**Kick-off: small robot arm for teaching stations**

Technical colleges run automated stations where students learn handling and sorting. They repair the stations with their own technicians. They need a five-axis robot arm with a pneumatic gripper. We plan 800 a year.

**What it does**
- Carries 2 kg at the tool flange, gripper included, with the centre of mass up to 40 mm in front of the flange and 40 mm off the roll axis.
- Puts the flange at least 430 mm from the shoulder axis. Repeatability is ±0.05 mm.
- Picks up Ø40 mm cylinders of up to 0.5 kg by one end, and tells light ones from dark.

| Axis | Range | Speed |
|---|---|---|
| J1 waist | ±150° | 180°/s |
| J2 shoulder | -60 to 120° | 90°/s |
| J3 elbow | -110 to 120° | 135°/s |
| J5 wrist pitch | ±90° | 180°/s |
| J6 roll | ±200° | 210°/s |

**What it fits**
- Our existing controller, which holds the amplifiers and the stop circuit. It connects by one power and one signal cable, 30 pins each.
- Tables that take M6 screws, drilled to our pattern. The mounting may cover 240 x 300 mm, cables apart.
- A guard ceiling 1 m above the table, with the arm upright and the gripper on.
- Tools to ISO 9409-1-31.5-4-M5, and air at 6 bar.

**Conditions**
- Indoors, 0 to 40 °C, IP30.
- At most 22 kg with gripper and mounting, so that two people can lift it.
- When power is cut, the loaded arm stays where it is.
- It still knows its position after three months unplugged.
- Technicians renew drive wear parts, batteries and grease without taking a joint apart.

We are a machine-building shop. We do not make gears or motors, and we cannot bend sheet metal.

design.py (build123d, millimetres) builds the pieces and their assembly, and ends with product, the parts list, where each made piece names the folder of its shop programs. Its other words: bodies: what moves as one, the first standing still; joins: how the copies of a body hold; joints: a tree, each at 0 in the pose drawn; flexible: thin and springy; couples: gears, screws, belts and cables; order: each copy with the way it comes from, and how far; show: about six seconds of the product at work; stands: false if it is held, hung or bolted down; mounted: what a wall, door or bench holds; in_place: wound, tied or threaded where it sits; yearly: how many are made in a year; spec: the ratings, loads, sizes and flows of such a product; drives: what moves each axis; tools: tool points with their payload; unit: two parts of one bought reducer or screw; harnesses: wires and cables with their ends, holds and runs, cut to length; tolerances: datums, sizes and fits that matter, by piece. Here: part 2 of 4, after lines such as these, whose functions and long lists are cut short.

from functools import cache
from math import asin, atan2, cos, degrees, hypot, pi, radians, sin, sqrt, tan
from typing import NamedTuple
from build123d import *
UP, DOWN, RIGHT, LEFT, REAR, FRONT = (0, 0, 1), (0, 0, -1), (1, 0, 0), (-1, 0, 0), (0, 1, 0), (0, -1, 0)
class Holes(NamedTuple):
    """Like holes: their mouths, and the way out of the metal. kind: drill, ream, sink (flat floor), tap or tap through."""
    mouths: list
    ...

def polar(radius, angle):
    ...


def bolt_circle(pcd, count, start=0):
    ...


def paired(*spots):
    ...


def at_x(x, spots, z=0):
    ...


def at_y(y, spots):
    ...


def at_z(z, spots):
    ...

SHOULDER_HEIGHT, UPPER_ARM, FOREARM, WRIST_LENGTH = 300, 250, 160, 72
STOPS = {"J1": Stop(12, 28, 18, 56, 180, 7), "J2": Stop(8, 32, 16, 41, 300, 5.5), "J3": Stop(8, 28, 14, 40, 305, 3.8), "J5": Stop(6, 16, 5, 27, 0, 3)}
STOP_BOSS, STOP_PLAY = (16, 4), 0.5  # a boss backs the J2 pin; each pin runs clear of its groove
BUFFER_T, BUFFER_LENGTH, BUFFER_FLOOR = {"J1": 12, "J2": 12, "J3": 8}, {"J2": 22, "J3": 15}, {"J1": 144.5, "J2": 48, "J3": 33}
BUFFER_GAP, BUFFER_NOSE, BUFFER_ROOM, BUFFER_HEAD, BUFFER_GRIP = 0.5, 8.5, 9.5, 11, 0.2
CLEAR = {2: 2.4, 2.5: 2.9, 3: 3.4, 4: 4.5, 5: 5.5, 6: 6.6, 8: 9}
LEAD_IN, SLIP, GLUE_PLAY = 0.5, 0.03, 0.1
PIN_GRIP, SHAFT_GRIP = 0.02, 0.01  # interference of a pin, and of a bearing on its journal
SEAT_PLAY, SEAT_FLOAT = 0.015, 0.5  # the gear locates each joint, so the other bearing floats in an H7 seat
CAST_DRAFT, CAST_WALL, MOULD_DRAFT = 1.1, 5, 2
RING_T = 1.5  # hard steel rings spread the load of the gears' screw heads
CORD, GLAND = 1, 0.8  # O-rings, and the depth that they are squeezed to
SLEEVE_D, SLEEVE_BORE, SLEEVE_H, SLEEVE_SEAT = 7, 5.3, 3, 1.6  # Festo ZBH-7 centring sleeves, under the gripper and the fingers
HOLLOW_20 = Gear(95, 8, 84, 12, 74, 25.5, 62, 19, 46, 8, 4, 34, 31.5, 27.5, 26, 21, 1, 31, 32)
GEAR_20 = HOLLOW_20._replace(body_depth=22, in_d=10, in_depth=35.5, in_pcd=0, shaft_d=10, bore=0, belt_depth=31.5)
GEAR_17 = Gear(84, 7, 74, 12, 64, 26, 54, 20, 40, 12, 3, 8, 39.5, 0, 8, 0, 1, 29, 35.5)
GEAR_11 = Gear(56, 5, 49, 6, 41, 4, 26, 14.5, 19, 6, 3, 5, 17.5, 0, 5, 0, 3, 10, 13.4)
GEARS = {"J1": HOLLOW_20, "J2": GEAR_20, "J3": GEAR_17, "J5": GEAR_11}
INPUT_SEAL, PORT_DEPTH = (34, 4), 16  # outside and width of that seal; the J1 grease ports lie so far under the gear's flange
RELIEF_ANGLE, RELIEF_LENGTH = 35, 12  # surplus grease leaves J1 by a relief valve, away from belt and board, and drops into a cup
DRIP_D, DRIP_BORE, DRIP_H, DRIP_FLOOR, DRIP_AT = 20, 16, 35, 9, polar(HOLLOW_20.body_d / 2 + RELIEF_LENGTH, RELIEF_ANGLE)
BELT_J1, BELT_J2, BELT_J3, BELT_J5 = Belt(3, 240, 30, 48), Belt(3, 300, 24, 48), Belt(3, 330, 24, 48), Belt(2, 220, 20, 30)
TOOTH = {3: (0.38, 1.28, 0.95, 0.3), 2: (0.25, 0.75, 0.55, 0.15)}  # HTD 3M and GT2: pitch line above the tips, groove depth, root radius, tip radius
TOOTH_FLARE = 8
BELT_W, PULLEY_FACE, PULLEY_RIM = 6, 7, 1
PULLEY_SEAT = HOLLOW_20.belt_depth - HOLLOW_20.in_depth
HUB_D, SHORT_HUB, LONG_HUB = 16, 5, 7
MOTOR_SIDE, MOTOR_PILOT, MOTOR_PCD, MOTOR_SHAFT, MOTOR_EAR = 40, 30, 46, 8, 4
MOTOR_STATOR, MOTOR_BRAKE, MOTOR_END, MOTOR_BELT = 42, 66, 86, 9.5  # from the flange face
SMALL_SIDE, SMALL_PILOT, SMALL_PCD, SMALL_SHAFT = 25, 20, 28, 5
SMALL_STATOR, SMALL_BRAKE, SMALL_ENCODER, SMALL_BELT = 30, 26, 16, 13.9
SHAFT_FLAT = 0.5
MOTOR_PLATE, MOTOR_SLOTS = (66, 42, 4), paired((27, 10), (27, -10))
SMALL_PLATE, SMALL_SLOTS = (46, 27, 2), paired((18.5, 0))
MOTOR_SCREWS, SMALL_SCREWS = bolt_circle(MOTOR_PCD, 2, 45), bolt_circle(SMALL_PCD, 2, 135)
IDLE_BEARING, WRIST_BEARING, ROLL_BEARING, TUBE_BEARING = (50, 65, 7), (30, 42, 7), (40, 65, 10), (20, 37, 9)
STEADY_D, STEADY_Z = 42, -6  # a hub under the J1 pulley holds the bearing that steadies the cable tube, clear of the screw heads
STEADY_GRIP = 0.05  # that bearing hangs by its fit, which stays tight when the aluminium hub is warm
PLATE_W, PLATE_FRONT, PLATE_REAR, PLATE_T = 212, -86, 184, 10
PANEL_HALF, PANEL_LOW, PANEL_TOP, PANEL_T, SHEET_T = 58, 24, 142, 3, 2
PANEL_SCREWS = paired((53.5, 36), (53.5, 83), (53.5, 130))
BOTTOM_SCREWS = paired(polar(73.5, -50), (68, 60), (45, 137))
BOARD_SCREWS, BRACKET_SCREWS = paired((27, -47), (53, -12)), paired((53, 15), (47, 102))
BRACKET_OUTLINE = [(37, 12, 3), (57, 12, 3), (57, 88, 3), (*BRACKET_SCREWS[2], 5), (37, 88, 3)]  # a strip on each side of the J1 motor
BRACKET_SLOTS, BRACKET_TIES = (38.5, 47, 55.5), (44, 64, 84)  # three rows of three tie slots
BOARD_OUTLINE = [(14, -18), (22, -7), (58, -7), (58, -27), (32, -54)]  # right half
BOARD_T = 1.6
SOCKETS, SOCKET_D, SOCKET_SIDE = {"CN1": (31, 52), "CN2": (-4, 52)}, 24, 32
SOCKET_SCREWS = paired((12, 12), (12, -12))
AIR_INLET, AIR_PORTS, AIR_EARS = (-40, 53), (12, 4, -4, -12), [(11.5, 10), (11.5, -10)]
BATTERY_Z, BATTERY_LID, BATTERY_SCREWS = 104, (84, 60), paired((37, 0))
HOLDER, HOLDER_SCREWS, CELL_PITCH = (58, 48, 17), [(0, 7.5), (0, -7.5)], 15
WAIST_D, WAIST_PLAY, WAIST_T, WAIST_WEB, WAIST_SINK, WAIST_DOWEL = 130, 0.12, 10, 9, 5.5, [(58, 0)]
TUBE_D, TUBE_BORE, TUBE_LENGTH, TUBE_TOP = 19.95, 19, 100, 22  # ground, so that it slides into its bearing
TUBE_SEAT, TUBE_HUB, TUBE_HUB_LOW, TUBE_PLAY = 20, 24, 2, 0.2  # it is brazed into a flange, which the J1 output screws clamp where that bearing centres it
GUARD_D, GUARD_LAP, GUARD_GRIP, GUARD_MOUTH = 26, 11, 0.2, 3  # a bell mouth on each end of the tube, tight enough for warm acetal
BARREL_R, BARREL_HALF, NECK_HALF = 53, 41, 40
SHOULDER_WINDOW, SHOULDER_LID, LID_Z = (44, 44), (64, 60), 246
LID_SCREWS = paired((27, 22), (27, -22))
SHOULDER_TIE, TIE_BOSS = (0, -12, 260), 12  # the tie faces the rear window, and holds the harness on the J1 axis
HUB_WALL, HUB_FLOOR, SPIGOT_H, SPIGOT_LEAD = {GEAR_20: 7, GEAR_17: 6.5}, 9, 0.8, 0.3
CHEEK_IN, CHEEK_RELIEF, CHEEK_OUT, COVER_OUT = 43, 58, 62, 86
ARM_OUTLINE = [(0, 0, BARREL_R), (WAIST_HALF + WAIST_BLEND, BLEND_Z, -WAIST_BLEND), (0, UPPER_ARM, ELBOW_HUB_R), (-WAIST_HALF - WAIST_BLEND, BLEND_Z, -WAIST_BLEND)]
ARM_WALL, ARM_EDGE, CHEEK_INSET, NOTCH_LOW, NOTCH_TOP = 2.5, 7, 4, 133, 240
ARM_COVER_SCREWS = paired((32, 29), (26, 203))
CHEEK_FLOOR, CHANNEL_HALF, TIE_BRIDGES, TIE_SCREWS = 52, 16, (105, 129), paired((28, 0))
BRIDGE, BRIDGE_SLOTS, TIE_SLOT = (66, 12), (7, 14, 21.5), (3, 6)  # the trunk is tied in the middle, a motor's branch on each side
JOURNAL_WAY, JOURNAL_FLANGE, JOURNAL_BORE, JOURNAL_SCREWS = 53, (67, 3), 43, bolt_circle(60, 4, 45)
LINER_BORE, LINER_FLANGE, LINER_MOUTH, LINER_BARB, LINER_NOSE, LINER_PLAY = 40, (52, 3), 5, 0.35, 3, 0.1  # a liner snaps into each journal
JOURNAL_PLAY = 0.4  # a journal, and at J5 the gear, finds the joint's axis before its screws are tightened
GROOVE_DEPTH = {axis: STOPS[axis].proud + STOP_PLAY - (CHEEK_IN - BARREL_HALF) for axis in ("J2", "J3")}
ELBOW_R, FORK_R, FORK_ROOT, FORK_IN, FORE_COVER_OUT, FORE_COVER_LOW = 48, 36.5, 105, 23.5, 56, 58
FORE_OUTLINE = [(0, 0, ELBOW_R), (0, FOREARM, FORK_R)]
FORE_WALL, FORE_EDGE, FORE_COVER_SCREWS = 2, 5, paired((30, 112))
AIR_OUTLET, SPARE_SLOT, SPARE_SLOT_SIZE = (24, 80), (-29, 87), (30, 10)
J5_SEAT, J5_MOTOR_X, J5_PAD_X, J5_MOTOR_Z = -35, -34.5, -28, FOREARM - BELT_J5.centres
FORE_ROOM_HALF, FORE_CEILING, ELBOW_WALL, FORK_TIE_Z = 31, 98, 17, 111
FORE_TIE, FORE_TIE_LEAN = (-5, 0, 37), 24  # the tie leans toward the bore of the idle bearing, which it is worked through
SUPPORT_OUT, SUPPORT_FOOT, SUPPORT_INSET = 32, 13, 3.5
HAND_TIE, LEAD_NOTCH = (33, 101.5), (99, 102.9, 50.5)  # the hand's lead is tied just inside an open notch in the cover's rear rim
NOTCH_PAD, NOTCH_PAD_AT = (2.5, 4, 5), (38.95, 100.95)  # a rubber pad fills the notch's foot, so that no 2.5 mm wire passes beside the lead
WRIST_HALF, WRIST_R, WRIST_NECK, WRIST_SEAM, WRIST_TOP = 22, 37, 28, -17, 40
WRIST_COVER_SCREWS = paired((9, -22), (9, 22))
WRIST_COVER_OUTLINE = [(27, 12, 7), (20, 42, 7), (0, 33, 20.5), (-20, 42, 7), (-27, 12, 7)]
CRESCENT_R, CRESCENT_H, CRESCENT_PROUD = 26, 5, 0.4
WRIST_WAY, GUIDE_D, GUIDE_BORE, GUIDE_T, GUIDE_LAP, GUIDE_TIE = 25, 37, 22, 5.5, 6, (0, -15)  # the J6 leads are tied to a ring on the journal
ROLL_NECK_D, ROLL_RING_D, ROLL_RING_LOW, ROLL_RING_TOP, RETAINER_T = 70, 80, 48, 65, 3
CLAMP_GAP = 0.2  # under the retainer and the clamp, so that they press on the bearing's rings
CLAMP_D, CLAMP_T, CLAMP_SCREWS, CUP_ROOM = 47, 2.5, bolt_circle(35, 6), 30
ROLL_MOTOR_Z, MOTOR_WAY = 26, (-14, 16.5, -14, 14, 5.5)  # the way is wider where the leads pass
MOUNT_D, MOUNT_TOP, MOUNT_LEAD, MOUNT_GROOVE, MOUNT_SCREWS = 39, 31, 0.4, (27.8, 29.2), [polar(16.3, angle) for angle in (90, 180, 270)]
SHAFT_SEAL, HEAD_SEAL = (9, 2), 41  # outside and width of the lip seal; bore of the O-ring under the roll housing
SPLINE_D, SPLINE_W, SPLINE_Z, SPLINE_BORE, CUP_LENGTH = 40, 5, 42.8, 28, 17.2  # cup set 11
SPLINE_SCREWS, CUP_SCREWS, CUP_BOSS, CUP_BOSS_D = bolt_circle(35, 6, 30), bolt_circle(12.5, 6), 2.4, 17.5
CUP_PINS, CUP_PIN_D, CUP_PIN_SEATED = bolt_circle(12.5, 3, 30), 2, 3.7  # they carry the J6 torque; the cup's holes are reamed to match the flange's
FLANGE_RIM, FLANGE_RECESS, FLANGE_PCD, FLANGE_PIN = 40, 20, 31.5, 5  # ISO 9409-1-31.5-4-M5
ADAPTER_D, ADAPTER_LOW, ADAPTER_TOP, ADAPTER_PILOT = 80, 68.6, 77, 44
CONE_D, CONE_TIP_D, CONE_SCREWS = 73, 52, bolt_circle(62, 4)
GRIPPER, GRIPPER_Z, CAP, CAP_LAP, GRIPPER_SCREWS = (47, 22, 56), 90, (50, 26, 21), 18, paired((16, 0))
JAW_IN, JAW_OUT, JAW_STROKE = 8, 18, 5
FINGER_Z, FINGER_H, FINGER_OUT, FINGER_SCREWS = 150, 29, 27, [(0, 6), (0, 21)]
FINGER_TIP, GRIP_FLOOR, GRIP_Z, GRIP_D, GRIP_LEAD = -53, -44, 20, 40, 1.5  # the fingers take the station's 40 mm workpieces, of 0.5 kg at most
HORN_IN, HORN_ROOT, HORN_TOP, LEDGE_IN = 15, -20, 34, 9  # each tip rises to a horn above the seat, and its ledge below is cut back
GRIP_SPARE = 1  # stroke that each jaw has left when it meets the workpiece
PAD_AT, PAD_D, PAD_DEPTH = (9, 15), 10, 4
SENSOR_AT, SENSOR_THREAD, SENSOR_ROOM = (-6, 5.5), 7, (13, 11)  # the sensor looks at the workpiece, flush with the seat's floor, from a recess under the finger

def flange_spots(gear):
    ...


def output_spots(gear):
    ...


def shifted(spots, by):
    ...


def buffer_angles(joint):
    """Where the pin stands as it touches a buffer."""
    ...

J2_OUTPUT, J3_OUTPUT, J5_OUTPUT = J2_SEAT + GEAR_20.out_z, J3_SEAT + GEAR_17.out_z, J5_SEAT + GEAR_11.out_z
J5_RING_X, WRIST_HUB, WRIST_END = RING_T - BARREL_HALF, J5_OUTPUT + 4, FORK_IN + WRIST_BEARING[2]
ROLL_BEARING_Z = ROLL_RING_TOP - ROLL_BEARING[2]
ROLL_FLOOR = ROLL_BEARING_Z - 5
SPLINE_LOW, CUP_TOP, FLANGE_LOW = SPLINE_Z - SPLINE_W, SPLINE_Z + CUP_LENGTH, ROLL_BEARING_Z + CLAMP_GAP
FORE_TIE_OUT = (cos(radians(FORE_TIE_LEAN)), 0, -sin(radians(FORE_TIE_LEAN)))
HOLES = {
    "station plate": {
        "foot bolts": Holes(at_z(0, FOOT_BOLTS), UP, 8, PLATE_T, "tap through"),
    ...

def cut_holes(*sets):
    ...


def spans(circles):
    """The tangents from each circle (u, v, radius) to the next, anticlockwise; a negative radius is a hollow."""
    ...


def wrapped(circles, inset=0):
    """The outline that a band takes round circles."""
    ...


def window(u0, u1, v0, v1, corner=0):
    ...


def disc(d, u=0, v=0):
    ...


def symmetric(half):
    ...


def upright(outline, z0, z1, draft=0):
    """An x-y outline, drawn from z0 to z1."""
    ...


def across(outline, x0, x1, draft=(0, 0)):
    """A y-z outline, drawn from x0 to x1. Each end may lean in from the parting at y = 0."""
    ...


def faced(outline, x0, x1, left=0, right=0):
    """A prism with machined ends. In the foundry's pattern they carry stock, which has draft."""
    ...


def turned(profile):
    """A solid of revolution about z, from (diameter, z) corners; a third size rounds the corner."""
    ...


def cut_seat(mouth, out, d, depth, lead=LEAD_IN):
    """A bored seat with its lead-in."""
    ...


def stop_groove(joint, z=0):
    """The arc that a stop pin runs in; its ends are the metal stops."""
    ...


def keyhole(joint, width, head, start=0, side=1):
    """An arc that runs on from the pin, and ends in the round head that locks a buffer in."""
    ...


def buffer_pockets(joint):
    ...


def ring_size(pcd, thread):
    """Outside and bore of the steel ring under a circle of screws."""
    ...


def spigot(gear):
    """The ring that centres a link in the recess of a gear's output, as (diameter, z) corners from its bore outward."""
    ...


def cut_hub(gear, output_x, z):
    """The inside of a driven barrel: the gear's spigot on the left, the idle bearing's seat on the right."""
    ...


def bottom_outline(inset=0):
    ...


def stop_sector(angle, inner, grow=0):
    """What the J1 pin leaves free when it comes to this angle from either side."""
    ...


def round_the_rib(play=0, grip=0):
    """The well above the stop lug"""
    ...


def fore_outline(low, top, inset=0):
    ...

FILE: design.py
def forearm_outside(stock=0):
    with BuildSketch() as trunk:
        add(wrapped(FORE_OUTLINE))
        Polygon((-60, -60), (60, -60), (60, FORK_ROOT + 0.5 * stock), (0, FORK_ROOT + 1.1 * stock), (-60, FORK_ROOT + 0.5 * stock), align=None, mode=Mode.INTERSECT)
    with BuildPart() as forearm:
        add(faced(trunk.sketch, -BARREL_HALF, BARREL_HALF, stock, stock))
        add(faced(wrapped(FORE_OUTLINE), -BARREL_HALF, -FORK_IN, stock, stock))
    return forearm.part


def forearm_window():
    return window(-FORE_ROOM_HALF, FORE_ROOM_HALF, FORE_COVER_LOW + 3, FORE_CEILING, 3)


def small_motor_way():
    return window(-14, 14, J5_MOTOR_Z - 14.5, J5_MOTOR_Z + 15.5, 4.5)


def small_plate_pocket():
    return window(-25, 25, J5_MOTOR_Z - 15, J5_MOTOR_Z + 16, 4.5)


def forearm_room():
    """The cored inside, with its side window"""
    with BuildPart() as room:
        add(across(fore_outline(-60, FORE_CEILING, CAST_WALL + 1), -FORE_ROOM_HALF, FORE_ROOM_HALF))
        fillet(room.edges().filter_by(Axis.X, reverse=True), 2.5)
        add(across(disc(2 * ELBOW_R + 5), -FORE_ROOM_HALF, J3_OUTPUT + HUB_FLOOR), mode=Mode.SUBTRACT)
        add(across(window(-24, 24, J5_MOTOR_Z - 6, J5_MOTOR_Z + 6, 3), -FORE_ROOM_HALF, J5_PAD_X), mode=Mode.SUBTRACT)
        add(across(disc(2 * ELBOW_R + 5), BARREL_HALF - ELBOW_WALL, FORE_ROOM_HALF), mode=Mode.SUBTRACT)
        cut_holes(Holes([FORE_TIE], FORE_TIE_OUT, TIE_BOSS, 6))
        add(across(forearm_window(), 0, BARREL_HALF + 5))
    return room.part


def make_forearm():
    with BuildPart() as forearm:
        add(forearm_outside())
        add(forearm_room(), mode=Mode.SUBTRACT)
        cut_hub(GEAR_17, J3_OUTPUT, 0)
        add(across(stop_groove("J3"), BARREL_HALF - GROOVE_DEPTH["J3"], BARREL_HALF), mode=Mode.SUBTRACT)
        add([across(pocket, BUFFER_FLOOR["J3"], BARREL_HALF) for pocket in buffer_pockets("J3")], mode=Mode.SUBTRACT)
        add([across(disc(GEAR_11.flange_d + 2, 0, FOREARM), *span) for span in ((-BARREL_HALF, J5_RING_X), (J5_SEAT, -FORK_IN))], mode=Mode.SUBTRACT)
        add(across(disc(GEAR_11.body_d + JOURNAL_PLAY, 0, FOREARM), J5_RING_X, J5_SEAT), mode=Mode.SUBTRACT)
        add(across(small_plate_pocket(), -BARREL_HALF, J5_MOTOR_X), mode=Mode.SUBTRACT)
        add(across(small_motor_way(), J5_MOTOR_X, J5_PAD_X), mode=Mode.SUBTRACT)
        cut_holes(*HOLES["forearm"].values())
    return forearm.part


# Moulded covers. Each lies open side down, its z outward and, but for the wrist cover, its y along the link.

def wells(spots, seat, top, wall=0):
    """The wells that screws sit in; with a wall, the bosses round them."""
    d = 6.6 + 2 * wall
    well = turned([(0, seat - wall), (d, seat - wall), (d + 2 * (top - seat + wall) * tan(radians(1)), top), (0, top)])
    return [Pos(u, v) * well for u, v in spots]


@cache
def arm_cover_skin(wall=0):
    with BuildPart() as skin:
        add(upright(wrapped(ARM_OUTLINE, wall), CHEEK_IN + 0.5, COVER_OUT + 1, MOULD_DRAFT))
        with BuildSketch(Plane.YZ):  # the crown falls toward both ends
            with BuildLine():
                flat = Line((90, COVER_OUT - wall), (232, COVER_OUT - wall))
                low, top = JernArc(flat @ 0, (-1, 0), 1600 - wall, 5.5), JernArc(flat @ 1, (1, 0), 150 - wall, -28)
                Polyline(low @ 1, (-60, 0), (300, 0), top @ 1)
            make_face()
        extrude(amount=60, both=True, mode=Mode.INTERSECT)
        crown = [face for face in skin.faces() if face.normal_at().Z > 0.7]
        fillet([edge for face in crown for edge in face.edges() if abs(edge.center().X) > 20 or edge.geom_type != GeomType.LINE], ARM_EDGE - wall)
    return skin.part


def arm_cover_notch():
    """Where the skirt is cut back for the folded forearm."""
    with BuildSketch() as notch:
        Polygon((NOTCH_LOW - 1, CHEEK_IN), (NOTCH_TOP + 1, CHEEK_IN), (NOTCH_TOP, CHEEK_RELIEF + 0.5), (NOTCH_LOW, CHEEK_RELIEF + 0.5), align=None)
    return across(notch.sketch, -90, 90)


@cache
def fore_cover_skin(rim, wall=0):
    grow = (BARREL_HALF - rim) * tan(radians(MOULD_DRAFT)) / 2
    with BuildSketch() as outline:
        add(fore_outline(FORE_COVER_LOW + wall - grow, 250, wall - grow))
        fillet(outline.vertices().group_by(Axis.Y)[0], FORE_EDGE + 2 - wall)
    with BuildPart() as skin:
        add(upright(outline.sketch, rim, FORE_COVER_OUT - wall, MOULD_DRAFT))
        fillet(skin.edges().group_by(Axis.Z)[-1], FORE_EDGE - wall)
    return skin.part


def spare_slot(grow=0):
    with BuildSketch() as slot:
        with Locations(SPARE_SLOT):
            SlotOverall(*(size + 2 * grow for size in SPARE_SLOT_SIZE), rotation=90)
    return slot.sketch


def cable_cover_openings():
    """The step that sits on the forearm, the notch of the hand's lead, the window of the air outlet, and the spare slot."""
    low, high, top = LEAD_NOTCH
    with BuildSketch() as step:
        Polygon((0, 20), (FORK_ROOT + 1.5, 20), (FORK_ROOT + 0.2, BARREL_HALF), (0, BARREL_HALF), align=None)
    with BuildSketch() as notch:
        Polygon((low - 0.6, BARREL_HALF), (high + 0.6, BARREL_HALF), (high, top), (low, top), align=None)
        fillet(notch.vertices().group_by(Axis.Y)[-1], 2)
    inside = FORE_COVER_OUT - FORE_WALL - 1
    return [across(step.sketch, -90, 90) + across(notch.sketch, HAND_TIE[0], 90), upright(centred(AIR_BLOCK[0] + 1.4, AIR_BLOCK[1] + 1.4, 2, AIR_OUTLET), inside, 60, 3), upright(spare_slot(), inside, 60, 1)]


@cache
def wrist_cover_skin(wall=0):
    rim = -WRIST_SEAM
    with BuildPart() as skin:
        add(upright(window(wall - WRIST_HALF, WRIST_HALF - wall, -50, 50), rim, 60, 1))
        add(across(wrapped(WRIST_COVER_OUTLINE, wall), -30, 30), mode=Mode.INTERSECT)
        fillet([edge for edge in skin.edges() if abs(edge.center().X) > 15 and edge.center().Z > rim + 1], 3 - wall)
    return skin.part


def crescents():
    """The curved step under the wrist cover's seam, front and rear."""
    with BuildPart() as steps:
        with BuildSketch(Plane.XZ):
            add(disc(2 * CRESCENT_R, 0, CRESCENT_H - CRESCENT_R - WRIST_SEAM))
            add(window(-30, 30, -60, -WRIST_SEAM), mode=Mode.SUBTRACT)
        extrude(amount=WRIST_R, both=True)
        add(across(wrapped(WRIST_COVER_OUTLINE, -CRESCENT_PROUD), -30, 30), mode=Mode.INTERSECT)
    return steps.part


class Cover(NamedTuple):
    outside: Part
    inside: Part
    wall: float
    screws: list
    seat: float  # the face that the screw bosses stand on
    openings: list


def arm_cover():
    return Cover(arm_cover_skin(), arm_cover_skin(ARM_WALL), ARM_WALL, ARM_COVER_SCREWS, CHEEK_OUT, [arm_cover_notch()])


def belt_cover():
    return Cover(fore_cover_skin(BARREL_HALF), fore_cover_skin(BARREL_HALF, FORE_WALL), FORE_WALL, FORE_COVER_SCREWS, BARREL_HALF, [])


def cable_cover():
    return Cover(fore_cover_skin(FORK_IN), fore_cover_skin(FORK_IN, FORE_WALL), FORE_WALL, FORE_COVER_SCREWS, BARREL_HALF, cable_cover_openings())


def wrist_cover():
    return Cover(wrist_cover_skin() + crescents(), wrist_cover_skin(FORE_WALL), FORE_WALL, WRIST_COVER_SCREWS, -WRIST_SEAM, [])


def cover_room(cover):
    with BuildPart() as room:
        add(cover.inside)
        add(wells(cover.screws, cover.seat + cover.wall, 100, cover.wall), mode=Mode.SUBTRACT)
    return room.part


def cover_screw_holes(cover):
    return [upright(disc(CLEAR[3] + 0.4, u, v), cover.seat, cover.seat + cover.wall) for u, v in cover.screws]


def moulded(cover):
    with BuildPart() as shell:
        add(cover.outside)
        add(cover_room(cover), mode=Mode.SUBTRACT)
        add(wells(cover.screws, cover.seat + cover.wall, 100), mode=Mode.SUBTRACT)
        add(cover_screw_holes(cover) + cover.openings, mode=Mode.SUBTRACT)
    return shell.part


def make_upper_arm_cover():
    return moulded(arm_cover())


def make_forearm_belt_cover():
    return moulded(belt_cover())


def make_forearm_cable_cover():
    return moulded(cable_cover())


def make_wrist_cover():
    return moulded(wrist_cover())


# Milled pieces

def plate_outline():
    return window(-PLATE_W / 2, PLATE_W / 2, PLATE_FRONT, PLATE_REAR, 4)


def make_station_plate():
    with BuildPart() as plate:
        add(upright(plate_outline(), -PLATE_T, 0))
        cut_holes(*HOLES["station plate"].values())
    return plate.part


def make_wrist_support():
    """The right prong, under its cover"""
    with BuildPart() as support:
        add(across(fore_outline(FORK_ROOT, 250, SUPPORT_INSET), FORK_IN, BARREL_HALF))
        add(across(window(-60, 60, FORK_ROOT + SUPPORT_FOOT, 250), SUPPORT_OUT, BARREL_HALF), mode=Mode.SUBTRACT)
        cut_seat((FORK_IN, 0, FOREARM), LEFT, WRIST_BEARING[1] + SEAT_PLAY, WRIST_BEARING[2] + SEAT_FLOAT)
        add(across(disc(WRIST_BEARING[1] - 3, 0, FOREARM), FORK_IN, SUPPORT_OUT), mode=Mode.SUBTRACT)
        add(across(stop_groove("J5", FOREARM), FORK_IN, WRIST_HALF + STOPS["J5"].proud + STOP_PLAY), mode=Mode.SUBTRACT)
        cut_holes(*HOLES["wrist support"].values())
    return support.part


def wrist_outline():
    with BuildSketch() as outline:
        Circle(WRIST_R)
        add(window(-WRIST_NECK, WRIST_NECK, 0, WRIST_TOP))
        fillet([corner for corner in outline.vertices() if 10 < corner.Y < 30], 11)
        add(window(-60, 60, -60, WRIST_SEAM), mode=Mode.SUBTRACT)
    return outline.sketch


def make_wrist_housing():
    bore = WRIST_BEARING[0]
    journal, end = bore + SHAFT_GRIP, WRIST_END
    with BuildPart() as wrist:
        add(across(wrist_outline(), -WRIST_HALF, WRIST_HALF))
        add(Plane.YZ * turned([(0, WRIST_HALF), (bore + 3, WRIST_HALF), (bore + 3, FORK_IN), (journal, FORK_IN), (journal, end - LEAD_IN), (bore - 2 * LEAD_IN, end), (0, end)]))  # journal
        add(across(disc(WRIST_WAY), WRIST_HUB, end), mode=Mode.SUBTRACT)
        cut_seat((-WRIST_HALF, 0, 0), LEFT, GEAR_11.out_d, WRIST_HALF + J5_OUTPUT)
        cut_seat((0, 0, WRIST_TOP), UP, SPLINE_D, WRIST_TOP - MOUNT_TOP - LEAD_IN)
        cut_seat((0, 0, MOUNT_TOP + LEAD_IN), UP, MOUNT_D, MOUNT_TOP + LEAD_IN - ROLL_MOTOR_Z, MOUNT_LEAD)
        add(upright(window(*MOTOR_WAY), WRIST_SEAM, ROLL_MOTOR_Z), mode=Mode.SUBTRACT)
        cut_holes(*HOLES["wrist housing"].values())
    return wrist.part


def finger_outline(side):
    with BuildSketch() as outline:
        Polygon((JAW_OUT, 11), (JAW_OUT, -11), (2, -11), (2, FINGER_TIP), (24, FINGER_TIP), (FINGER_OUT, -14), (FINGER_OUT, 11), align=None)
        fillet(outline.vertices().sort_by_distance((JAW_OUT, -11))[0], 5.5)
        if side < 0:
            mirror(about=Plane.YZ, mode=Mode.REPLACE)
    return outline.sketch


def finger_holes(side):
    holes = {"screws": Holes(at_x(side * JAW_OUT, FINGER_SCREWS), (-side, 0, 0), CLEAR[4], FINGER_OUT - JAW_OUT),
             "sleeves": Holes(at_x(side * JAW_OUT, FINGER_SCREWS), (-side, 0, 0), SLEEVE_D, SLEEVE_SEAT, "sink"),
             "pad": Holes([(side * PAD_AT[0], GRIP_FLOOR, PAD_AT[1])], FRONT, PAD_D, PAD_DEPTH, "sink")}
    if side < 0:
        holes["sensor"] = Holes(at_y(GRIP_FLOOR, [SENSOR_AT]), FRONT, 4, SENSOR_THREAD, "tap through")
    return holes


def sensor_recess():
    return window(-SENSOR_ROOM[0], 3, GRIP_FLOOR + SENSOR_THREAD, -6, 3.5)


def finger(side):
    with BuildSketch() as horn:
        Polygon((FINGER_TIP, FINGER_H), (HORN_ROOT, FINGER_H), (FINGER_TIP, HORN_TOP), align=None)
    with BuildPart() as piece:
        add(across(horn.sketch, *sorted((side * HORN_IN, side * FINGER_OUT))))
        add(upright(finger_outline(side), 0, HORN_TOP), mode=Mode.INTERSECT)
        add(upright(finger_outline(side), 0, FINGER_H))
        cut_seat((-side * GRIP_SPARE, FINGER_TIP, GRIP_Z), FRONT, GRIP_D, GRIP_FLOOR - FINGER_TIP, GRIP_LEAD)
        add(upright(window(-LEDGE_IN, LEDGE_IN, FINGER_TIP, GRIP_FLOOR), 0, GRIP_Z), mode=Mode.SUBTRACT)
        if side < 0:
            add(upright(sensor_recess(), 0, SENSOR_ROOM[1]), mode=Mode.SUBTRACT)
        cut_holes(*finger_holes(side).values())
    return piece.part


def make_right_finger():
    return finger(1)


def make_left_finger():
    return finger(-1)


# Turned pieces: the outside from the bottom up, then the bore from the top down, as (diameter, z)

def tip_d(pitch, teeth):
    return round(pitch * teeth / pi - 2 * TOOTH[pitch][0], 2)


def groove_spots(pitch, teeth):
    _, depth, root, _ = TOOTH[pitch]
    return bolt_circle(tip_d(pitch, teeth) - 2 * (depth - root), teeth)


@cache
def toothed(pitch, teeth):
    """A pulley's outline: round roots, flanks that open outward, and rounded tips."""
    _, _, root, tip = TOOTH[pitch]
    d = tip_d(pitch, teeth) - 2 * tip
    beside = degrees(2 * (root + tip) / cos(radians(TOOTH_FLARE)) / d)
    grooves = zip(bolt_circle(d, teeth, -beside), groove_spots(pitch, teeth), bolt_circle(d, teeth, beside))
    return wrapped([(*spot, radius) for groove in grooves for spot, radius in zip(groove, (tip, -root, tip))])


JOURNAL_SHOULDER = BARREL_HALF - CHEEK_FLOOR
JOURNAL_END = JOURNAL_SHOULDER - IDLE_BEARING[2]
LINER_D, LINER_CATCH, LINER_TOP = JOURNAL_BORE - LINER_PLAY, JOURNAL_END - LINER_PLAY, JOURNAL_FLANGE[1] + LINER_FLANGE[1]
STEADY_LOW, STEADY_SEAT = STEADY_Z - TUBE_BEARING[2], TUBE_BEARING[1] - STEADY_GRIP
RETAINER_TOP, CLAMP_LOW, HEAD_GLAND = ROLL_RING_TOP + RETAINER_T, ROLL_BEARING_Z - CLAMP_T, HEAD_SEAL + 2 * CORD + 0.1
WAIST_RECESS, PULLEY_BLANK = ring_size(HOLLOW_20.out_pcd, HOLLOW_20.out_thread)[0] + 1, round(tip_d(BELT_J1.pitch, BELT_J1.gear_teeth) + 3)

PROFILES = {
    "waist flange": (
        [*spigot(HOLLOW_20)[1:], (WAIST_D - WAIST_PLAY, 0), (WAIST_D - WAIST_PLAY, WAIST_T - LEAD_IN), (WAIST_D - 1, WAIST_T)],
        [(WAIST_RECESS, WAIST_T), (WAIST_RECESS, WAIST_WEB), (TUBE_HUB + 2 * LEAD_IN, WAIST_WEB), (TUBE_HUB, WAIST_WEB - LEAD_IN), (TUBE_HUB, 1.5), (spigot(HOLLOW_20)[0][0], 1.5), spigot(HOLLOW_20)[0]]),
    "tube flange": (
        [(TUBE_HUB - 1, TUBE_HUB_LOW), (TUBE_HUB - TUBE_PLAY, TUBE_HUB_LOW + LEAD_IN), (TUBE_HUB - TUBE_PLAY, WAIST_WEB), (WAIST_RECESS - 1, WAIST_WEB), (WAIST_RECESS - 1, WAIST_WEB + RING_T)],
        [(TUBE_SEAT + 1, WAIST_WEB + RING_T), (TUBE_SEAT, WAIST_WEB + RING_T - LEAD_IN), (TUBE_SEAT, TUBE_HUB_LOW)]),
    "tube guard": (
        [(GUARD_D, -GUARD_MOUTH - 0.5), (GUARD_D, GUARD_LAP)],
        [(TUBE_D + 1, GUARD_LAP), (TUBE_D - GUARD_GRIP, GUARD_LAP - 1), (TUBE_D - GUARD_GRIP, 0), (TUBE_BORE, 0), (TUBE_BORE, -GUARD_MOUTH - 0.5, GUARD_MOUTH)]),
    "large gear pulley": (
        [(STEADY_D, STEADY_LOW), (STEADY_D, -PULLEY_FACE / 2), (PULLEY_BLANK, -PULLEY_FACE / 2), (PULLEY_BLANK, PULLEY_FACE / 2)],
        [(HOLLOW_20.in_d + 1, PULLEY_FACE / 2), (HOLLOW_20.in_d, PULLEY_FACE / 2 - LEAD_IN), (HOLLOW_20.in_d, PULLEY_SEAT), (HOLLOW_20.bore, PULLEY_SEAT), (HOLLOW_20.bore, -PULLEY_FACE / 2),
         (HOLLOW_20.in_d, -PULLEY_FACE / 2), (HOLLOW_20.in_d, STEADY_Z), (STEADY_SEAT, STEADY_Z), (STEADY_SEAT, STEADY_LOW + LEAD_IN), (TUBE_BEARING[1] + 1, STEADY_LOW)]),
    "drip cup": (
        [(DRIP_D, 0), (DRIP_D, DRIP_H)],
        [(DRIP_D - 1.5, DRIP_H), (DRIP_BORE, DRIP_H - 3), (DRIP_BORE, DRIP_FLOOR), (0, DRIP_FLOOR), (0, 0)]),
    "lead guide": (
        [(WRIST_WAY - 0.6, -GUIDE_LAP), (WRIST_WAY - GLUE_PLAY, LEAD_IN - GUIDE_LAP), (WRIST_WAY - GLUE_PLAY, 0), (GUIDE_D, 0), (GUIDE_D, GUIDE_T)],
        [(GUIDE_BORE + 2, GUIDE_T), (GUIDE_BORE, GUIDE_T - 1.5), (GUIDE_BORE, 1 - GUIDE_LAP), (GUIDE_BORE + 1, -GUIDE_LAP)]),
    "journal": (
        [(IDLE_BEARING[0] - 1, JOURNAL_END), (IDLE_BEARING[0] + SHAFT_GRIP, JOURNAL_END + LEAD_IN), (IDLE_BEARING[0] + SHAFT_GRIP, JOURNAL_SHOULDER), (JOURNAL_WAY - JOURNAL_PLAY, JOURNAL_SHOULDER),
         (JOURNAL_WAY - JOURNAL_PLAY, 0), (JOURNAL_FLANGE[0], 0), JOURNAL_FLANGE],
        [(JOURNAL_BORE + 1.5, JOURNAL_FLANGE[1]), (JOURNAL_BORE, JOURNAL_FLANGE[1] - 2), (JOURNAL_BORE, JOURNAL_END)]),
    "journal liner": (
        [(JOURNAL_BORE - 0.3, LINER_CATCH - LINER_NOSE), (JOURNAL_BORE + 2 * LINER_BARB, LINER_CATCH - LEAD_IN), (JOURNAL_BORE + 2 * LINER_BARB, LINER_CATCH), (LINER_D, LINER_CATCH),
         (LINER_D, JOURNAL_FLANGE[1]), (LINER_FLANGE[0], JOURNAL_FLANGE[1]), (LINER_FLANGE[0], LINER_TOP)],
        [(LINER_BORE, LINER_TOP, LINER_MOUTH), (LINER_BORE, LINER_CATCH - LINER_NOSE, 1)]),
    "roll housing": (
        [(ROLL_NECK_D - 7, WRIST_TOP), (ROLL_NECK_D, WRIST_TOP + 1.5), (ROLL_NECK_D, ROLL_RING_LOW), (ROLL_RING_D - 1, ROLL_RING_LOW), (ROLL_RING_D, ROLL_RING_LOW + LEAD_IN), (ROLL_RING_D, ROLL_RING_TOP - CLAMP_GAP)],
        [(ROLL_BEARING[1] + 1, ROLL_RING_TOP - CLAMP_GAP), (ROLL_BEARING[1], ROLL_RING_TOP - CLAMP_GAP - LEAD_IN), (ROLL_BEARING[1], ROLL_BEARING_Z), (58, ROLL_BEARING_Z), (58, ROLL_FLOOR), (CUP_ROOM, ROLL_FLOOR),
         (CUP_ROOM, SPLINE_Z), (SPLINE_D, SPLINE_Z), (SPLINE_D, WRIST_TOP + GLAND + SPIGOT_LEAD), (SPLINE_D + 2 * SPIGOT_LEAD, WRIST_TOP + GLAND), (HEAD_GLAND, WRIST_TOP + GLAND), (HEAD_GLAND, WRIST_TOP)]),
    "bearing clamp": (
        [(CLAMP_D, CLAMP_LOW), (CLAMP_D, ROLL_BEARING_Z)],
        [(CUP_ROOM - 0.5, ROLL_BEARING_Z), (CUP_ROOM - 0.5, CLAMP_LOW)]),
    "bearing retainer": (
        [(ROLL_RING_D, ROLL_RING_TOP), (ROLL_RING_D, RETAINER_TOP - LEAD_IN), (ROLL_RING_D - 1, RETAINER_TOP)],
        [(48, RETAINER_TOP), (48, ROLL_RING_TOP + 1), (57, ROLL_RING_TOP + 1), (57, ROLL_RING_TOP)]),
    "roll motor mount": (
        [(MOUNT_D - 1, ROLL_MOTOR_Z), (MOUNT_D - SLIP, ROLL_MOTOR_Z + LEAD_IN), (MOUNT_D - SLIP, MOUNT_TOP)],
        [(0, MOUNT_TOP), (0, ROLL_MOTOR_Z + 2.2), (SMALL_PILOT, ROLL_MOTOR_Z + 2.2), (SMALL_PILOT, ROLL_MOTOR_Z + LEAD_IN), (SMALL_PILOT + 1, ROLL_MOTOR_Z)]),
    "tool flange": (
        [(ROLL_BEARING[0] - 1, FLANGE_LOW), (ROLL_BEARING[0] + SHAFT_GRIP, FLANGE_LOW + LEAD_IN), (ROLL_BEARING[0] + SHAFT_GRIP, ROLL_RING_TOP), (CLAMP_D, ROLL_RING_TOP), (CLAMP_D, RETAINER_TOP - 1),
         (FLANGE_RIM - SLIP, RETAINER_TOP - 1), (FLANGE_RIM - SLIP, WRIST_LENGTH - LEAD_IN), (FLANGE_RIM - 1, WRIST_LENGTH)],
        [(FLANGE_RECESS + 1, WRIST_LENGTH), (FLANGE_RECESS, WRIST_LENGTH - LEAD_IN), (FLANGE_RECESS, WRIST_LENGTH - 4), (0, WRIST_LENGTH - 4), (0, CUP_TOP - 1.5), (7 - SLIP, CUP_TOP - 1.5),
         (7 - SLIP, CUP_TOP), (CUP_ROOM, CUP_TOP), (CUP_ROOM, FLANGE_LOW)]),
    "adapter plate": (
        [(ADAPTER_D, ADAPTER_LOW), (ADAPTER_D, ADAPTER_TOP - 2.5), (ADAPTER_D - 6, ADAPTER_TOP), (ADAPTER_PILOT - SLIP, ADAPTER_TOP), (ADAPTER_PILOT - SLIP, ADAPTER_TOP + 1 - SPIGOT_LEAD),
         (ADAPTER_PILOT - 2 * SPIGOT_LEAD, ADAPTER_TOP + 1)],
        [(16, ADAPTER_TOP + 1), (16, WRIST_LENGTH), (FLANGE_RIM, WRIST_LENGTH), (FLANGE_RIM, ADAPTER_LOW + LEAD_IN), (FLANGE_RIM + 1, ADAPTER_LOW)]),
    "adapter cone": (
        [(CONE_D, ADAPTER_TOP), (CONE_D, ADAPTER_TOP + 2.6), (CONE_TIP_D, GRIPPER_Z)],
        [(16, GRIPPER_Z), (16, GRIPPER_Z - 5), (ADAPTER_PILOT, GRIPPER_Z - 5), (ADAPTER_PILOT, ADAPTER_TOP)]),
}


def turned_piece(name):
    outside, bore = PROFILES[name]
    with BuildPart() as piece:
        add(turned(outside + bore))
        cut_holes(*HOLES.get(name, {}).values())
    return piece.part


def make_waist_flange():
    return turned_piece("waist flange")


def make_cable_tube():
    with BuildPart() as tube:
        add(upright(flat(disc(TUBE_D), disc(TUBE_BORE)), 0, TUBE_LENGTH))
    return tube.part


def make_tube_flange():
    return turned_piece("tube flange")


def make_drip_cup():
    return turned_piece("drip cup")


def make_tube_guard():
    return turned_piece("tube guard")


def make_lead_guide():
    return turned_piece("lead guide")


def make_journal():
    return turned_piece("journal")


def make_journal_liner():
    return turned_piece("journal liner")


def make_roll_housing():
    return turned_piece("roll housing")


def make_bearing_retainer():
    return turned_piece("bearing retainer")


def make_bearing_clamp():
    return turned_piece("bearing clamp")


def make_roll_motor_mount():
    with BuildPart() as mount:
        add(turned_piece("roll motor mount"))
        add(upright(flat(disc(MOUNT_D), disc(MOUNT_D - 2 * GLAND)), *MOUNT_GROOVE), mode=Mode.SUBTRACT)
        cut_seat((0, 0, MOUNT_TOP), UP, *SHAFT_SEAL, SPIGOT_LEAD)
    return mount.part


def make_tool_flange():
    return turned_piece("tool flange")


def make_adapter_plate():
    return turned_piece("adapter plate")


def make_adapter_cone():
    return turned_piece("adapter cone")


def make_large_gear_pulley():
    with BuildPart() as pulley:
        add(turned_piece("large gear pulley"))
        add(upright(toothed(BELT_J1.pitch, BELT_J1.gear_teeth), STEADY_LOW, PULLEY_FACE), mode=Mode.INTERSECT)
    return pulley.part


# Sheet pieces

def flat(outline, *cuts):
    """A blank; each cut is an outline, or a diameter with its places."""
    with BuildSketch() as blank:
        add(outline)
        for cut in cuts:
            if isinstance(cut, tuple):
                with Locations(*cut[1]):
                    Circle(cut[0] / 2, mode=Mode.SUBTRACT)
            else:
                add(cut, mode=Mode.SUBTRACT)
    return blank.sketch


def centred(width, height, corner, at=(0, 0)):
    return window(at[0] - width / 2, at[0] + width / 2, at[1] - height / 2, at[1] + height / 2, corner)


def slots(spots, width, length):
    with BuildSketch() as cuts:
        with Locations(*spots):
            SlotOverall(length, width, rotation=90)
    return cuts.sketch

SOCKET_HOLES = [spot for at in SOCKETS.values() for spot in shifted(SOCKET_SCREWS, at)]
PANEL_THREADS = {"air inlet": shifted(AIR_EARS, AIR_INLET), "battery lid": shifted(BATTERY_SCREWS, (0, BATTERY_Z))}
AIR_BLOCK = (10, 33, 2)
KEYED_BUFFERS = {"arm buffer": "J2", "elbow buffer": "J3"}
SCREW_RINGS = {"large output ring": (GEAR_20.out_pcd, GEAR_20.out_thread, output_spots(GEAR_20)), "elbow output ring": (GEAR_17.out_pcd, GEAR_17.out_thread, output_spots(GEAR_17)),
               "wrist gear ring": (GEAR_11.flange_pcd, 3, flange_spots(GEAR_11))}


def blanks(name):
    """The outline of a laser-cut piece, its thickness, and the threads that are tapped in it afterwards."""
    if name == "motor plate":
        return flat(centred(*MOTOR_PLATE[:2], 3), (MOTOR_PILOT + 0.4, [(0, 0)]), slots(MOTOR_SLOTS, CLEAR[4], 8)), MOTOR_PLATE[2], (4, MOTOR_SCREWS)
    if name == "wrist motor plate":
        return flat(centred(*SMALL_PLATE[:2], 4), (SMALL_PILOT + 0.4, [(0, 0)]), (CLEAR[2.5], SMALL_SCREWS), slots(SMALL_SLOTS, CLEAR[3], 6)), SMALL_PLATE[2], None
    if name == "connector panel":
        cuts = (CLEAR[3], PANEL_SCREWS + SOCKET_HOLES), (SOCKET_D + 0.4, list(SOCKETS.values())), centred(AIR_BLOCK[0] + 1, AIR_BLOCK[1] + 1, 2, AIR_INLET), centred(HOLDER[0] + 4, HOLDER[1] + 4, 2, (0, BATTERY_Z))
        return flat(window(-PANEL_HALF, PANEL_HALF, PANEL_LOW, PANEL_TOP, 4), *cuts), PANEL_T, (3, sum(PANEL_THREADS.values(), []))
    if name == "cup ring":
        return flat(disc(CUP_BOSS_D), (CLEAR[2] - 0.2, CUP_SCREWS)), RING_T, None
    if name in SCREW_RINGS:
        pcd, thread, spots = SCREW_RINGS[name]
        return flat(*(disc(d) for d in ring_size(pcd, thread)), (CLEAR[thread], spots)), RING_T, None
    if name == "bottom plate":
        return flat(bottom_outline(0.5), (CLEAR[3], BOTTOM_SCREWS)), SHEET_T, None
    if name == "battery lid":
        return flat(centred(*BATTERY_LID, 4), (CLEAR[3], BATTERY_SCREWS + HOLDER_SCREWS)), SHEET_T, None
    if name == "shoulder lid":
        return flat(centred(*SHOULDER_LID, 5), (CLEAR[3], LID_SCREWS)), SHEET_T, None
    if name == "waist buffer":  # it is shut in by the well's wall, the gear's flange and the waist flange
        return round_the_rib(STOP_PLAY, BUFFER_GRIP) & stop_sector(buffer_angles("J1")[0], HOLLOW_20.flange_d / 2), BUFFER_T["J1"], None
    if name == "notch pad":
        return centred(*NOTCH_PAD[:2], 0), NOTCH_PAD[2], None
    if name in KEYED_BUFFERS:
        joint = KEYED_BUFFERS[name]
        pin = STOPS[joint]
        return flat(keyhole(joint, BUFFER_NOSE, BUFFER_HEAD + BUFFER_GRIP), window(0, 2 * pin.radius, -pin.d, pin.d / 2)), BUFFER_T[joint], None
    if name == "harness bracket":
        ties = slots([(x, y) for x in BRACKET_SLOTS for y in BRACKET_TIES], *TIE_SLOT)
        return flat(wrapped(BRACKET_OUTLINE), (CLEAR[3], [*BRACKET_SCREWS[::2], DRIP_AT]), ties), SHEET_T, None
    return flat(centred(*BRIDGE, 3), (CLEAR[3], TIE_SCREWS), slots(paired(*((x, 0) for x in BRIDGE_SLOTS)), *TIE_SLOT)), SHEET_T, None


def sheet_piece(name):
    outline, thickness, threads = blanks(name)
    with BuildPart() as piece:
        add(upright(outline, 0, thickness))
        if threads:
            cut_holes(Holes(at_z(thickness, threads[1]), UP, threads[0], thickness))
    return piece.part


def make_motor_plate():
    return sheet_piece("motor plate")


def make_wrist_motor_plate():
    return sheet_piece("wrist motor plate")


def make_connector_panel():
    return sheet_piece("connector panel")


def make_cup_ring():
    return sheet_piece("cup ring")


def make_large_output_ring():
    return sheet_piece("large output ring")


def make_elbow_output_ring():
    return sheet_piece("elbow output ring")


def make_wrist_gear_ring():
    return sheet_piece("wrist gear ring")


def make_bottom_plate():
    return sheet_piece("bottom plate")


def make_battery_lid():
    return sheet_piece("battery lid")


def make_shoulder_lid():
    return sheet_piece("shoulder lid")


def make_waist_buffer():
    return sheet_piece("waist buffer")


def make_arm_buffer():
    return sheet_piece("arm buffer")


def make_elbow_buffer():
    return sheet_piece("elbow buffer")


def make_notch_pad():
    return sheet_piece("notch pad")


def make_harness_bracket():
    return sheet_piece("harness bracket")


def make_cable_bridge():
    return sheet_piece("cable bridge")


def make_encoder_board():
    with BuildPart() as board:
        with BuildSketch():
            Polygon(*symmetric(BOARD_OUTLINE)[::-1], align=None)
        extrude(amount=BOARD_T)
        cut_holes(Holes(at_z(BOARD_T, BOARD_SCREWS), UP, 3.2, BOARD_T))
    return board.part


# Bought pieces

HEADS = {"ISO4762": {2: (3.8, 2, 1.5), 2.5: (4.5, 2.5, 2), 3: (5.5, 3, 2.5), 4: (7, 4, 3), 5: (8.5, 5, 4), 6: (10, 6, 5), 8: (13, 8, 6)},
         "ISO7380": {2.5: (4.7, 1.4, 1.5), 3: (5.7, 1.65, 2)}}
WASHERS = {4: (4.3, 9, 0.8), 8: (8.4, 16, 1.6)}


@cache
def standard_part(code):
    norm, size = code.split()
    d, length = (*(float(number) for number in size.lstrip("M").split("x")), 0)[:2]
    if norm == "ISO7089":
        bore, outer, thick = WASHERS[d]
        return turned([(bore, 0), (outer, 0), (outer, thick), (bore, thick)])
    if norm == "ORING":
        return Torus((d + length) / 2, length / 2)
    if norm in ("ISO2338", "ISO8734"):
        return turned([(0, 0), (0.8 * d, 0), (d, 0.1 * d), (d, length - 0.1 * d), (0.8 * d, length), (0, length)])
    head, height, key = HEADS[norm][d] if norm in HEADS else (d, 0, d / 2)
    crown = {"ISO4762": [(head, 0), (head, 0.9 * height), (0.92 * head, height)], "ISO7380": [(head, 0), (head, 0.2 * height), (0.82 * head, 0.65 * height), (0.5 * head, height)], "ISO4026": []}
    with BuildPart() as screw:
        add(turned([(0, -length), (0.76 * d, -length), (d, 0.12 * d - length), (d, 0), *crown[norm], (0, height)]))
        with BuildSketch(Plane.XY.offset(height)):
            RegularPolygon(key / 2, 6, major_radius=False)
        extrude(amount=-0.55 * (height or d), mode=Mode.SUBTRACT)
    return screw.part


def gear_output_threads(gear):
    return Holes(at_z(gear.out_z, output_spots(gear)), UP, gear.out_thread, 1.5 * gear.out_thread)


def gear_input_threads(gear):
    return Holes(at_z(-gear.in_depth, bolt_circle(gear.in_pcd, 6)), DOWN, 3, 4.5)


def gear_flange_threads(gear):
    """Only the wrist gear's flange is tapped."""
    return Holes(at_z(0, flange_spots(gear)), DOWN, 3, gear.flange_t)


def grease_port(gear):
    """The waist gear's faces the battery window; the others lie under the belt covers."""
    if gear.bore:
        return Holes([(0, gear.body_d / 2, -PORT_DEPTH)], REAR, 4, 6)
    return Holes([(4.5 - gear.body_d / 2, 0, -gear.body_depth)], DOWN, 4, 6)


RELIEF_PORT = Holes([(*polar(HOLLOW_20.body_d / 2, RELIEF_ANGLE), -PORT_DEPTH)], (*polar(1, RELIEF_ANGLE), 0), 4, 6)


def make_gear_housing(gear):
    """The closed, greased case, with the circular spline and the outer ring of the crossed roller bearing."""
    low, top, body, well, bore = -gear.body_depth, gear.out_z - gear.out_proud, gear.body_d - SLIP, gear.out_d + 0.1, gear.shaft_d + 0.1
    with BuildPart() as housing:
        add(turned([(bore, low), (body - 1.6, low), (body, low + 0.8), (body, 0), (gear.flange_d, 0), (gear.flange_d, gear.flange_t), (body, gear.flange_t), (body, top - 0.8), (body - 1.6, top),
                    (well, top), (well, 2), (bore, 2)]))
        add(upright(disc(bore + 6), -2.05, 0.05), mode=Mode.SUBTRACT)
        cut_holes(gear_flange_threads(gear)._replace(d=3 if gear is GEAR_11 else 3.5), grease_port(gear))
        if gear.bore:
            cut_holes(RELIEF_PORT, Holes([(0, 0, low)], DOWN, *INPUT_SEAL))
    return housing.part


def make_gear_output(gear):
    d, bore = gear.out_d - SLIP, gear.shaft_d + 0.9
    with BuildPart() as output:
        add(turned([(bore, 2.3), (d - 1, 2.3), (d, 2.3 + LEAD_IN), (d, gear.out_z - LEAD_IN), (d - 1, gear.out_z), (bore, gear.out_z)]))
        cut_holes(gear_output_threads(gear), Holes([(0, 0, gear.out_z)], UP, gear.recess_d, 1))
    return output.part


def cut_flat(d, z0, z1):
    add(upright(window(d / 2 - SHAFT_FLAT, d, -d, d), z0, z1), mode=Mode.SUBTRACT)


def make_gear_input(gear):
    end, collar, top = -gear.in_depth, -gear.body_depth - 0.4, gear.out_z + (1 if gear.bore else -1)
    with BuildPart() as shaft:
        add(turned([(gear.bore, end), (gear.shaft_d, end), (gear.shaft_d, top), (gear.bore, top)]))
        add(turned([(gear.bore, -2), (gear.shaft_d + 6, -2), (gear.shaft_d + 6, 0), (gear.bore, 0)]))
        if gear.in_pcd:
            add(turned([(gear.bore, end), (gear.in_d - SLIP, end), (gear.in_d - SLIP, collar), (gear.bore, collar)]))
            cut_holes(gear_input_threads(gear))
        else:
            cut_flat(gear.in_d, end, collar)
    return shaft.part


MOTOR_LEADS, GROMMET_END, MOTOR_LEAD = {"power": (-6, 16), "encoder": (6, 16)}, -MOTOR_BRAKE - 4, 120  # a 50 W motor comes with two leads, each with its plug
SMALL_SOCKETS = {"power": (-4, 14.2, 5.5, 4.7), "encoder": (-11.5, 9, 4.4, 3.2)}  # JST PA 6 and GH 6 in the J5 motor's cap: place along it, width, height, depth
SMALL_LEADS = {"power": -23, "encoder": -32}  # where the J6 motor's own leads leave it


def add_grommet(kind, depth):
    add(upright(centred(9, depth, 2, MOTOR_LEADS[kind]), GROMMET_END, -MOTOR_BRAKE))


def cut_small_socket(kind):
    z, width, height, depth = SMALL_SOCKETS[kind]
    add(across(centred(width, height, 0, (0, z)), SMALL_SIDE / 2 - depth, SMALL_SIDE / 2), mode=Mode.SUBTRACT)


def motor_section():
    """The square frame, fluted at the corners for the screws."""
    return flat(centred(MOTOR_SIDE, MOTOR_SIDE, 0), (15, bolt_circle(MOTOR_PCD + 7, 4, 45)))


def make_motor_stator():
    with BuildPart() as stator:
        add(upright(centred(MOTOR_SIDE, MOTOR_SIDE, 3), -MOTOR_EAR, 0))
        add(upright(motor_section(), -MOTOR_STATOR, -MOTOR_EAR))
        add(upright(disc(MOTOR_PILOT), 0, 2.5))
        add(upright(disc(21), 4 - MOTOR_STATOR, -7), mode=Mode.SUBTRACT)
        cut_holes(Holes(at_z(0, MOTOR_SCREWS), UP, CLEAR[4], MOTOR_EAR))
        Hole(MOTOR_SHAFT / 2 + 0.03)
    return stator.part


def make_motor_brake():
    with BuildPart() as brake:
        add(upright(motor_section(), -MOTOR_BRAKE, -MOTOR_STATOR))
        add(upright(disc(29), -MOTOR_STATOR - 4, -MOTOR_STATOR), mode=Mode.SUBTRACT)
        add_grommet("power", 5)
        Hole(MOTOR_SHAFT / 2 + 0.5)
    return brake.part


def make_motor_encoder():
    with BuildPart() as encoder:
        add(upright(centred(34, 26, 8), -MOTOR_END, -MOTOR_BRAKE))
        fillet(encoder.edges().group_by(Axis.Z)[0], 2)
        add_grommet("encoder", 7)
        add(upright(disc(20), -MOTOR_BRAKE - 10, -MOTOR_BRAKE), mode=Mode.SUBTRACT)
    return encoder.part


def make_motor_rotor():
    """Shaft, magnets, brake disc and code disc."""
    with BuildPart() as rotor:
        add(upright(disc(MOTOR_SHAFT), -MOTOR_BRAKE - 8, 19))
        add(upright(disc(20), 4.1 - MOTOR_STATOR, -7.1))
        add(upright(disc(28), -MOTOR_STATOR - 3.8, -MOTOR_STATOR - 0.2))
        add(upright(disc(18), -MOTOR_BRAKE - 8, -MOTOR_BRAKE - 7))
        cut_flat(MOTOR_SHAFT, 6, 19)
    return rotor.part


SMALL_THREADS = Holes(at_z(0, SMALL_SCREWS), UP, 2.5, 5)


def make_small_stator():
    with BuildPart() as stator:
        add(upright(centred(SMALL_SIDE, SMALL_SIDE, 3), -SMALL_STATOR, 0))
        add(upright(disc(SMALL_PILOT - SLIP), 0, 2))
        add(upright(disc(14), 3 - SMALL_STATOR, -4), mode=Mode.SUBTRACT)
        cut_holes(SMALL_THREADS)
        Hole(SMALL_SHAFT / 2 + 0.03)
    return stator.part


def make_small_brake():
    with BuildPart() as brake:
        add(upright(centred(SMALL_SIDE, SMALL_SIDE, 3), -SMALL_BRAKE, 0))
        Hole(SMALL_SHAFT / 2 + 0.5)
    return brake.part


def make_small_encoder(sockets=()):
    with BuildPart() as encoder:
        add(upright(centred(SMALL_SIDE, SMALL_SIDE, 3), -SMALL_ENCODER, 0))
        fillet(encoder.edges().group_by(Axis.Z)[0], 1.5)
        add(upright(disc(14), -8, 0), mode=Mode.SUBTRACT)
        for kind in sockets:
            cut_small_socket(kind)
    return encoder.part


def make_small_rotor(brake, flat_span):
    with BuildPart() as rotor:
        add(upright(disc(SMALL_SHAFT), -SMALL_STATOR - brake - 6, 15))
        add(upright(disc(13), 3.1 - SMALL_STATOR, -4.1))
        cut_flat(SMALL_SHAFT, *flat_span)
    return rotor.part


class Hub(NamedTuple):
    """A hub with two set screws: one along x on the shaft's flat, one along y."""
    d: float
    length: float
    z: float
    bore: float
    screw: float
    screw_length: float

    def threads(self):
        return [Holes([(*polar(self.d / 2, angle), self.z + self.length / 2)], out, self.screw, (self.d - self.bore) / 2 + 1) for angle, out in ((0, RIGHT), (90, REAR))]

    def screws(self, frame):
        seats = [frame * Pos(0, 0, self.z + self.length / 2) * Rot(0, 0, angle) * Rot(0, 90, 0) * Pos(0, 0, self.bore / 2 - flat + self.screw_length) for angle, flat in ((0, SHAFT_FLAT), (90, 0))]
        return f"ISO4026 M{self.screw}x{self.screw_length}", seats


MOTOR_HUB, J5_MOTOR_HUB = Hub(HUB_D, SHORT_HUB, -PULLEY_FACE / 2 - PULLEY_RIM - SHORT_HUB, MOTOR_SHAFT, 3, 4), Hub(HUB_D, LONG_HUB, 0, SMALL_SHAFT, 3, 5)
GEAR_HUBS = {axis: Hub(d, SHORT_HUB, -PULLEY_FACE / 2 - SHORT_HUB, GEARS[axis].in_d, 3, 5) for axis, d in (("J2", 20), ("J3", 18), ("J5", HUB_D))}
WAVE_HUB = Hub(12.5, 3.6, SPLINE_W, SMALL_SHAFT, 2, 4)
# The J6 shaft's flat is no wider than its set screw, and so takes the wave generator's thrust both ways.
WAVE_FLAT = [SPLINE_Z - WAVE_HUB.z - WAVE_HUB.length / 2 - ROLL_MOTOR_Z + side * (WAVE_HUB.screw / 2 + 0.05) for side in (-1, 1)]


def add_hub(hub):
    add(upright(disc(hub.d), hub.z, hub.z + hub.length))
    add(upright(disc(hub.bore), -20, 20), mode=Mode.SUBTRACT)
    cut_holes(*hub.threads())


@cache
def make_small_pulley(pitch, teeth, hub, flanged=True):
    d, low = tip_d(pitch, teeth), hub.z + hub.length + PULLEY_RIM * flanged
    with BuildPart() as pulley:
        add(upright(toothed(pitch, teeth), low, low + PULLEY_FACE))
        if flanged:
            with Locations((0, 0, low - PULLEY_RIM / 2), (0, 0, low + PULLEY_FACE + PULLEY_RIM / 2)):
                Cylinder(round(d + 4) / 2, PULLEY_RIM)
        add_hub(hub)
    return pulley.part


def make_belt(belt):
    """From the gear pulley at the origin to the motor along y."""
    pulleys = [(0, 0, tip_d(belt.pitch, belt.gear_teeth) / 2), (0, belt.centres, tip_d(belt.pitch, belt.motor_teeth) / 2)]
    with BuildPart() as band:
        with BuildSketch():
            add(wrapped(pulleys, -0.4 * belt.pitch))
            add(wrapped(pulleys), mode=Mode.SUBTRACT)
            with Locations(*[start + way * belt.pitch * k for start, end, way in spans(pulleys) for k in range(3, int((end - start).length / belt.pitch) - 2)]):
                Circle(0.3 * belt.pitch)
        extrude(amount=BELT_W / 2, both=True)
    return band.part


@cache
def make_bearing_ring(size, outer):
    bore, d, width = size
    third = (d - bore) / 3
    if outer:
        return turned([(d - third, 0), (d - 0.6, 0), (d, 0.3), (d, width - 0.3), (d - 0.6, width), (d - third, width), (d - third, width - 0.5), (bore + third + 0.1, width - 0.5), (bore + third + 0.1, width / 2 + 1.5),
                       (bore + third - 1.4, width / 2), (bore + third + 0.1, width / 2 - 1.5), (bore + third + 0.1, 0.5), (d - third, 0.5)])
    return turned([(bore, 0.3), (bore + 0.6, 0), (bore + third, 0), (bore + third, width / 2 - 1.5), (bore + third - 1.5, width / 2), (bore + third, width / 2 + 1.5), (bore + third, width), (bore + 0.6, width), (bore, width - 0.3)])


def make_circular_spline():
    with BuildPart() as ring:
        add(upright(disc(SPLINE_D - SLIP), 0, SPLINE_W))
        chamfer(ring.edges().filter_by(GeomType.CIRCLE), SPIGOT_LEAD)
        cut_holes(Holes([(0, 0, 0)], DOWN, SPLINE_BORE, SPLINE_W), Holes(at_z(0, SPLINE_SCREWS), DOWN, CLEAR[2.5], SPLINE_W))
    return ring.part


def make_flexspline():
    with BuildPart() as cup:
        add(turned([(26.8, SPLINE_LOW), (27.8, SPLINE_LOW), (27.8, SPLINE_Z), (27.5, SPLINE_Z + 0.5), (27.5, CUP_TOP - 1.5), (25.5, CUP_TOP - 0.5), (CUP_BOSS_D, CUP_TOP - 0.5), (CUP_BOSS_D, CUP_TOP), (7, CUP_TOP),
                    (7, CUP_TOP - CUP_BOSS), (CUP_BOSS_D, CUP_TOP - CUP_BOSS), (CUP_BOSS_D, CUP_TOP - 0.9), (25.2, CUP_TOP - 0.9), (26.8, CUP_TOP - 1.7)]))
        cut_holes(Holes(at_z(CUP_TOP, CUP_SCREWS), UP, CLEAR[2], CUP_BOSS), Holes(at_z(CUP_TOP, CUP_PINS), UP, CUP_PIN_D, CUP_BOSS))
    return cup.part


def make_wave_generator():
    with BuildPart() as cam:
        add(upright(disc(26.5), 0, SPLINE_W - 0.3))
        add(upright(flat(disc(24.5), disc(21.3)), SPLINE_W / 2, SPLINE_W), mode=Mode.SUBTRACT)
        with Locations(*at_z(SPLINE_W / 2, bolt_circle(22.9, 23))):
            Sphere(1)
        add(upright(disc(WAVE_HUB.d), 0, SPLINE_W))
        add_hub(WAVE_HUB)
    return cam.part


def make_shaft_seal(shaft, d, width, lip=0):
    """Its open side faces the grease; lip is how much the shaft spreads it."""
    return turned([(shaft + 1, 0), (d - 0.4, 0), (d, 0.2), (d, width), (d - 1.2, width), (d - 1.2, 0.7), (shaft + 1.6, 0.7), (shaft + 0.8, width), (shaft - lip, width - 0.3)])


def make_centring_sleeve():
    d, half = SLEEVE_D - 0.01, SLEEVE_H / 2
    return turned([(SLEEVE_BORE, -half), (d - 0.6, -half), (d, 0.3 - half), (d, half - 0.3), (d - 0.6, half), (SLEEVE_BORE, half)])
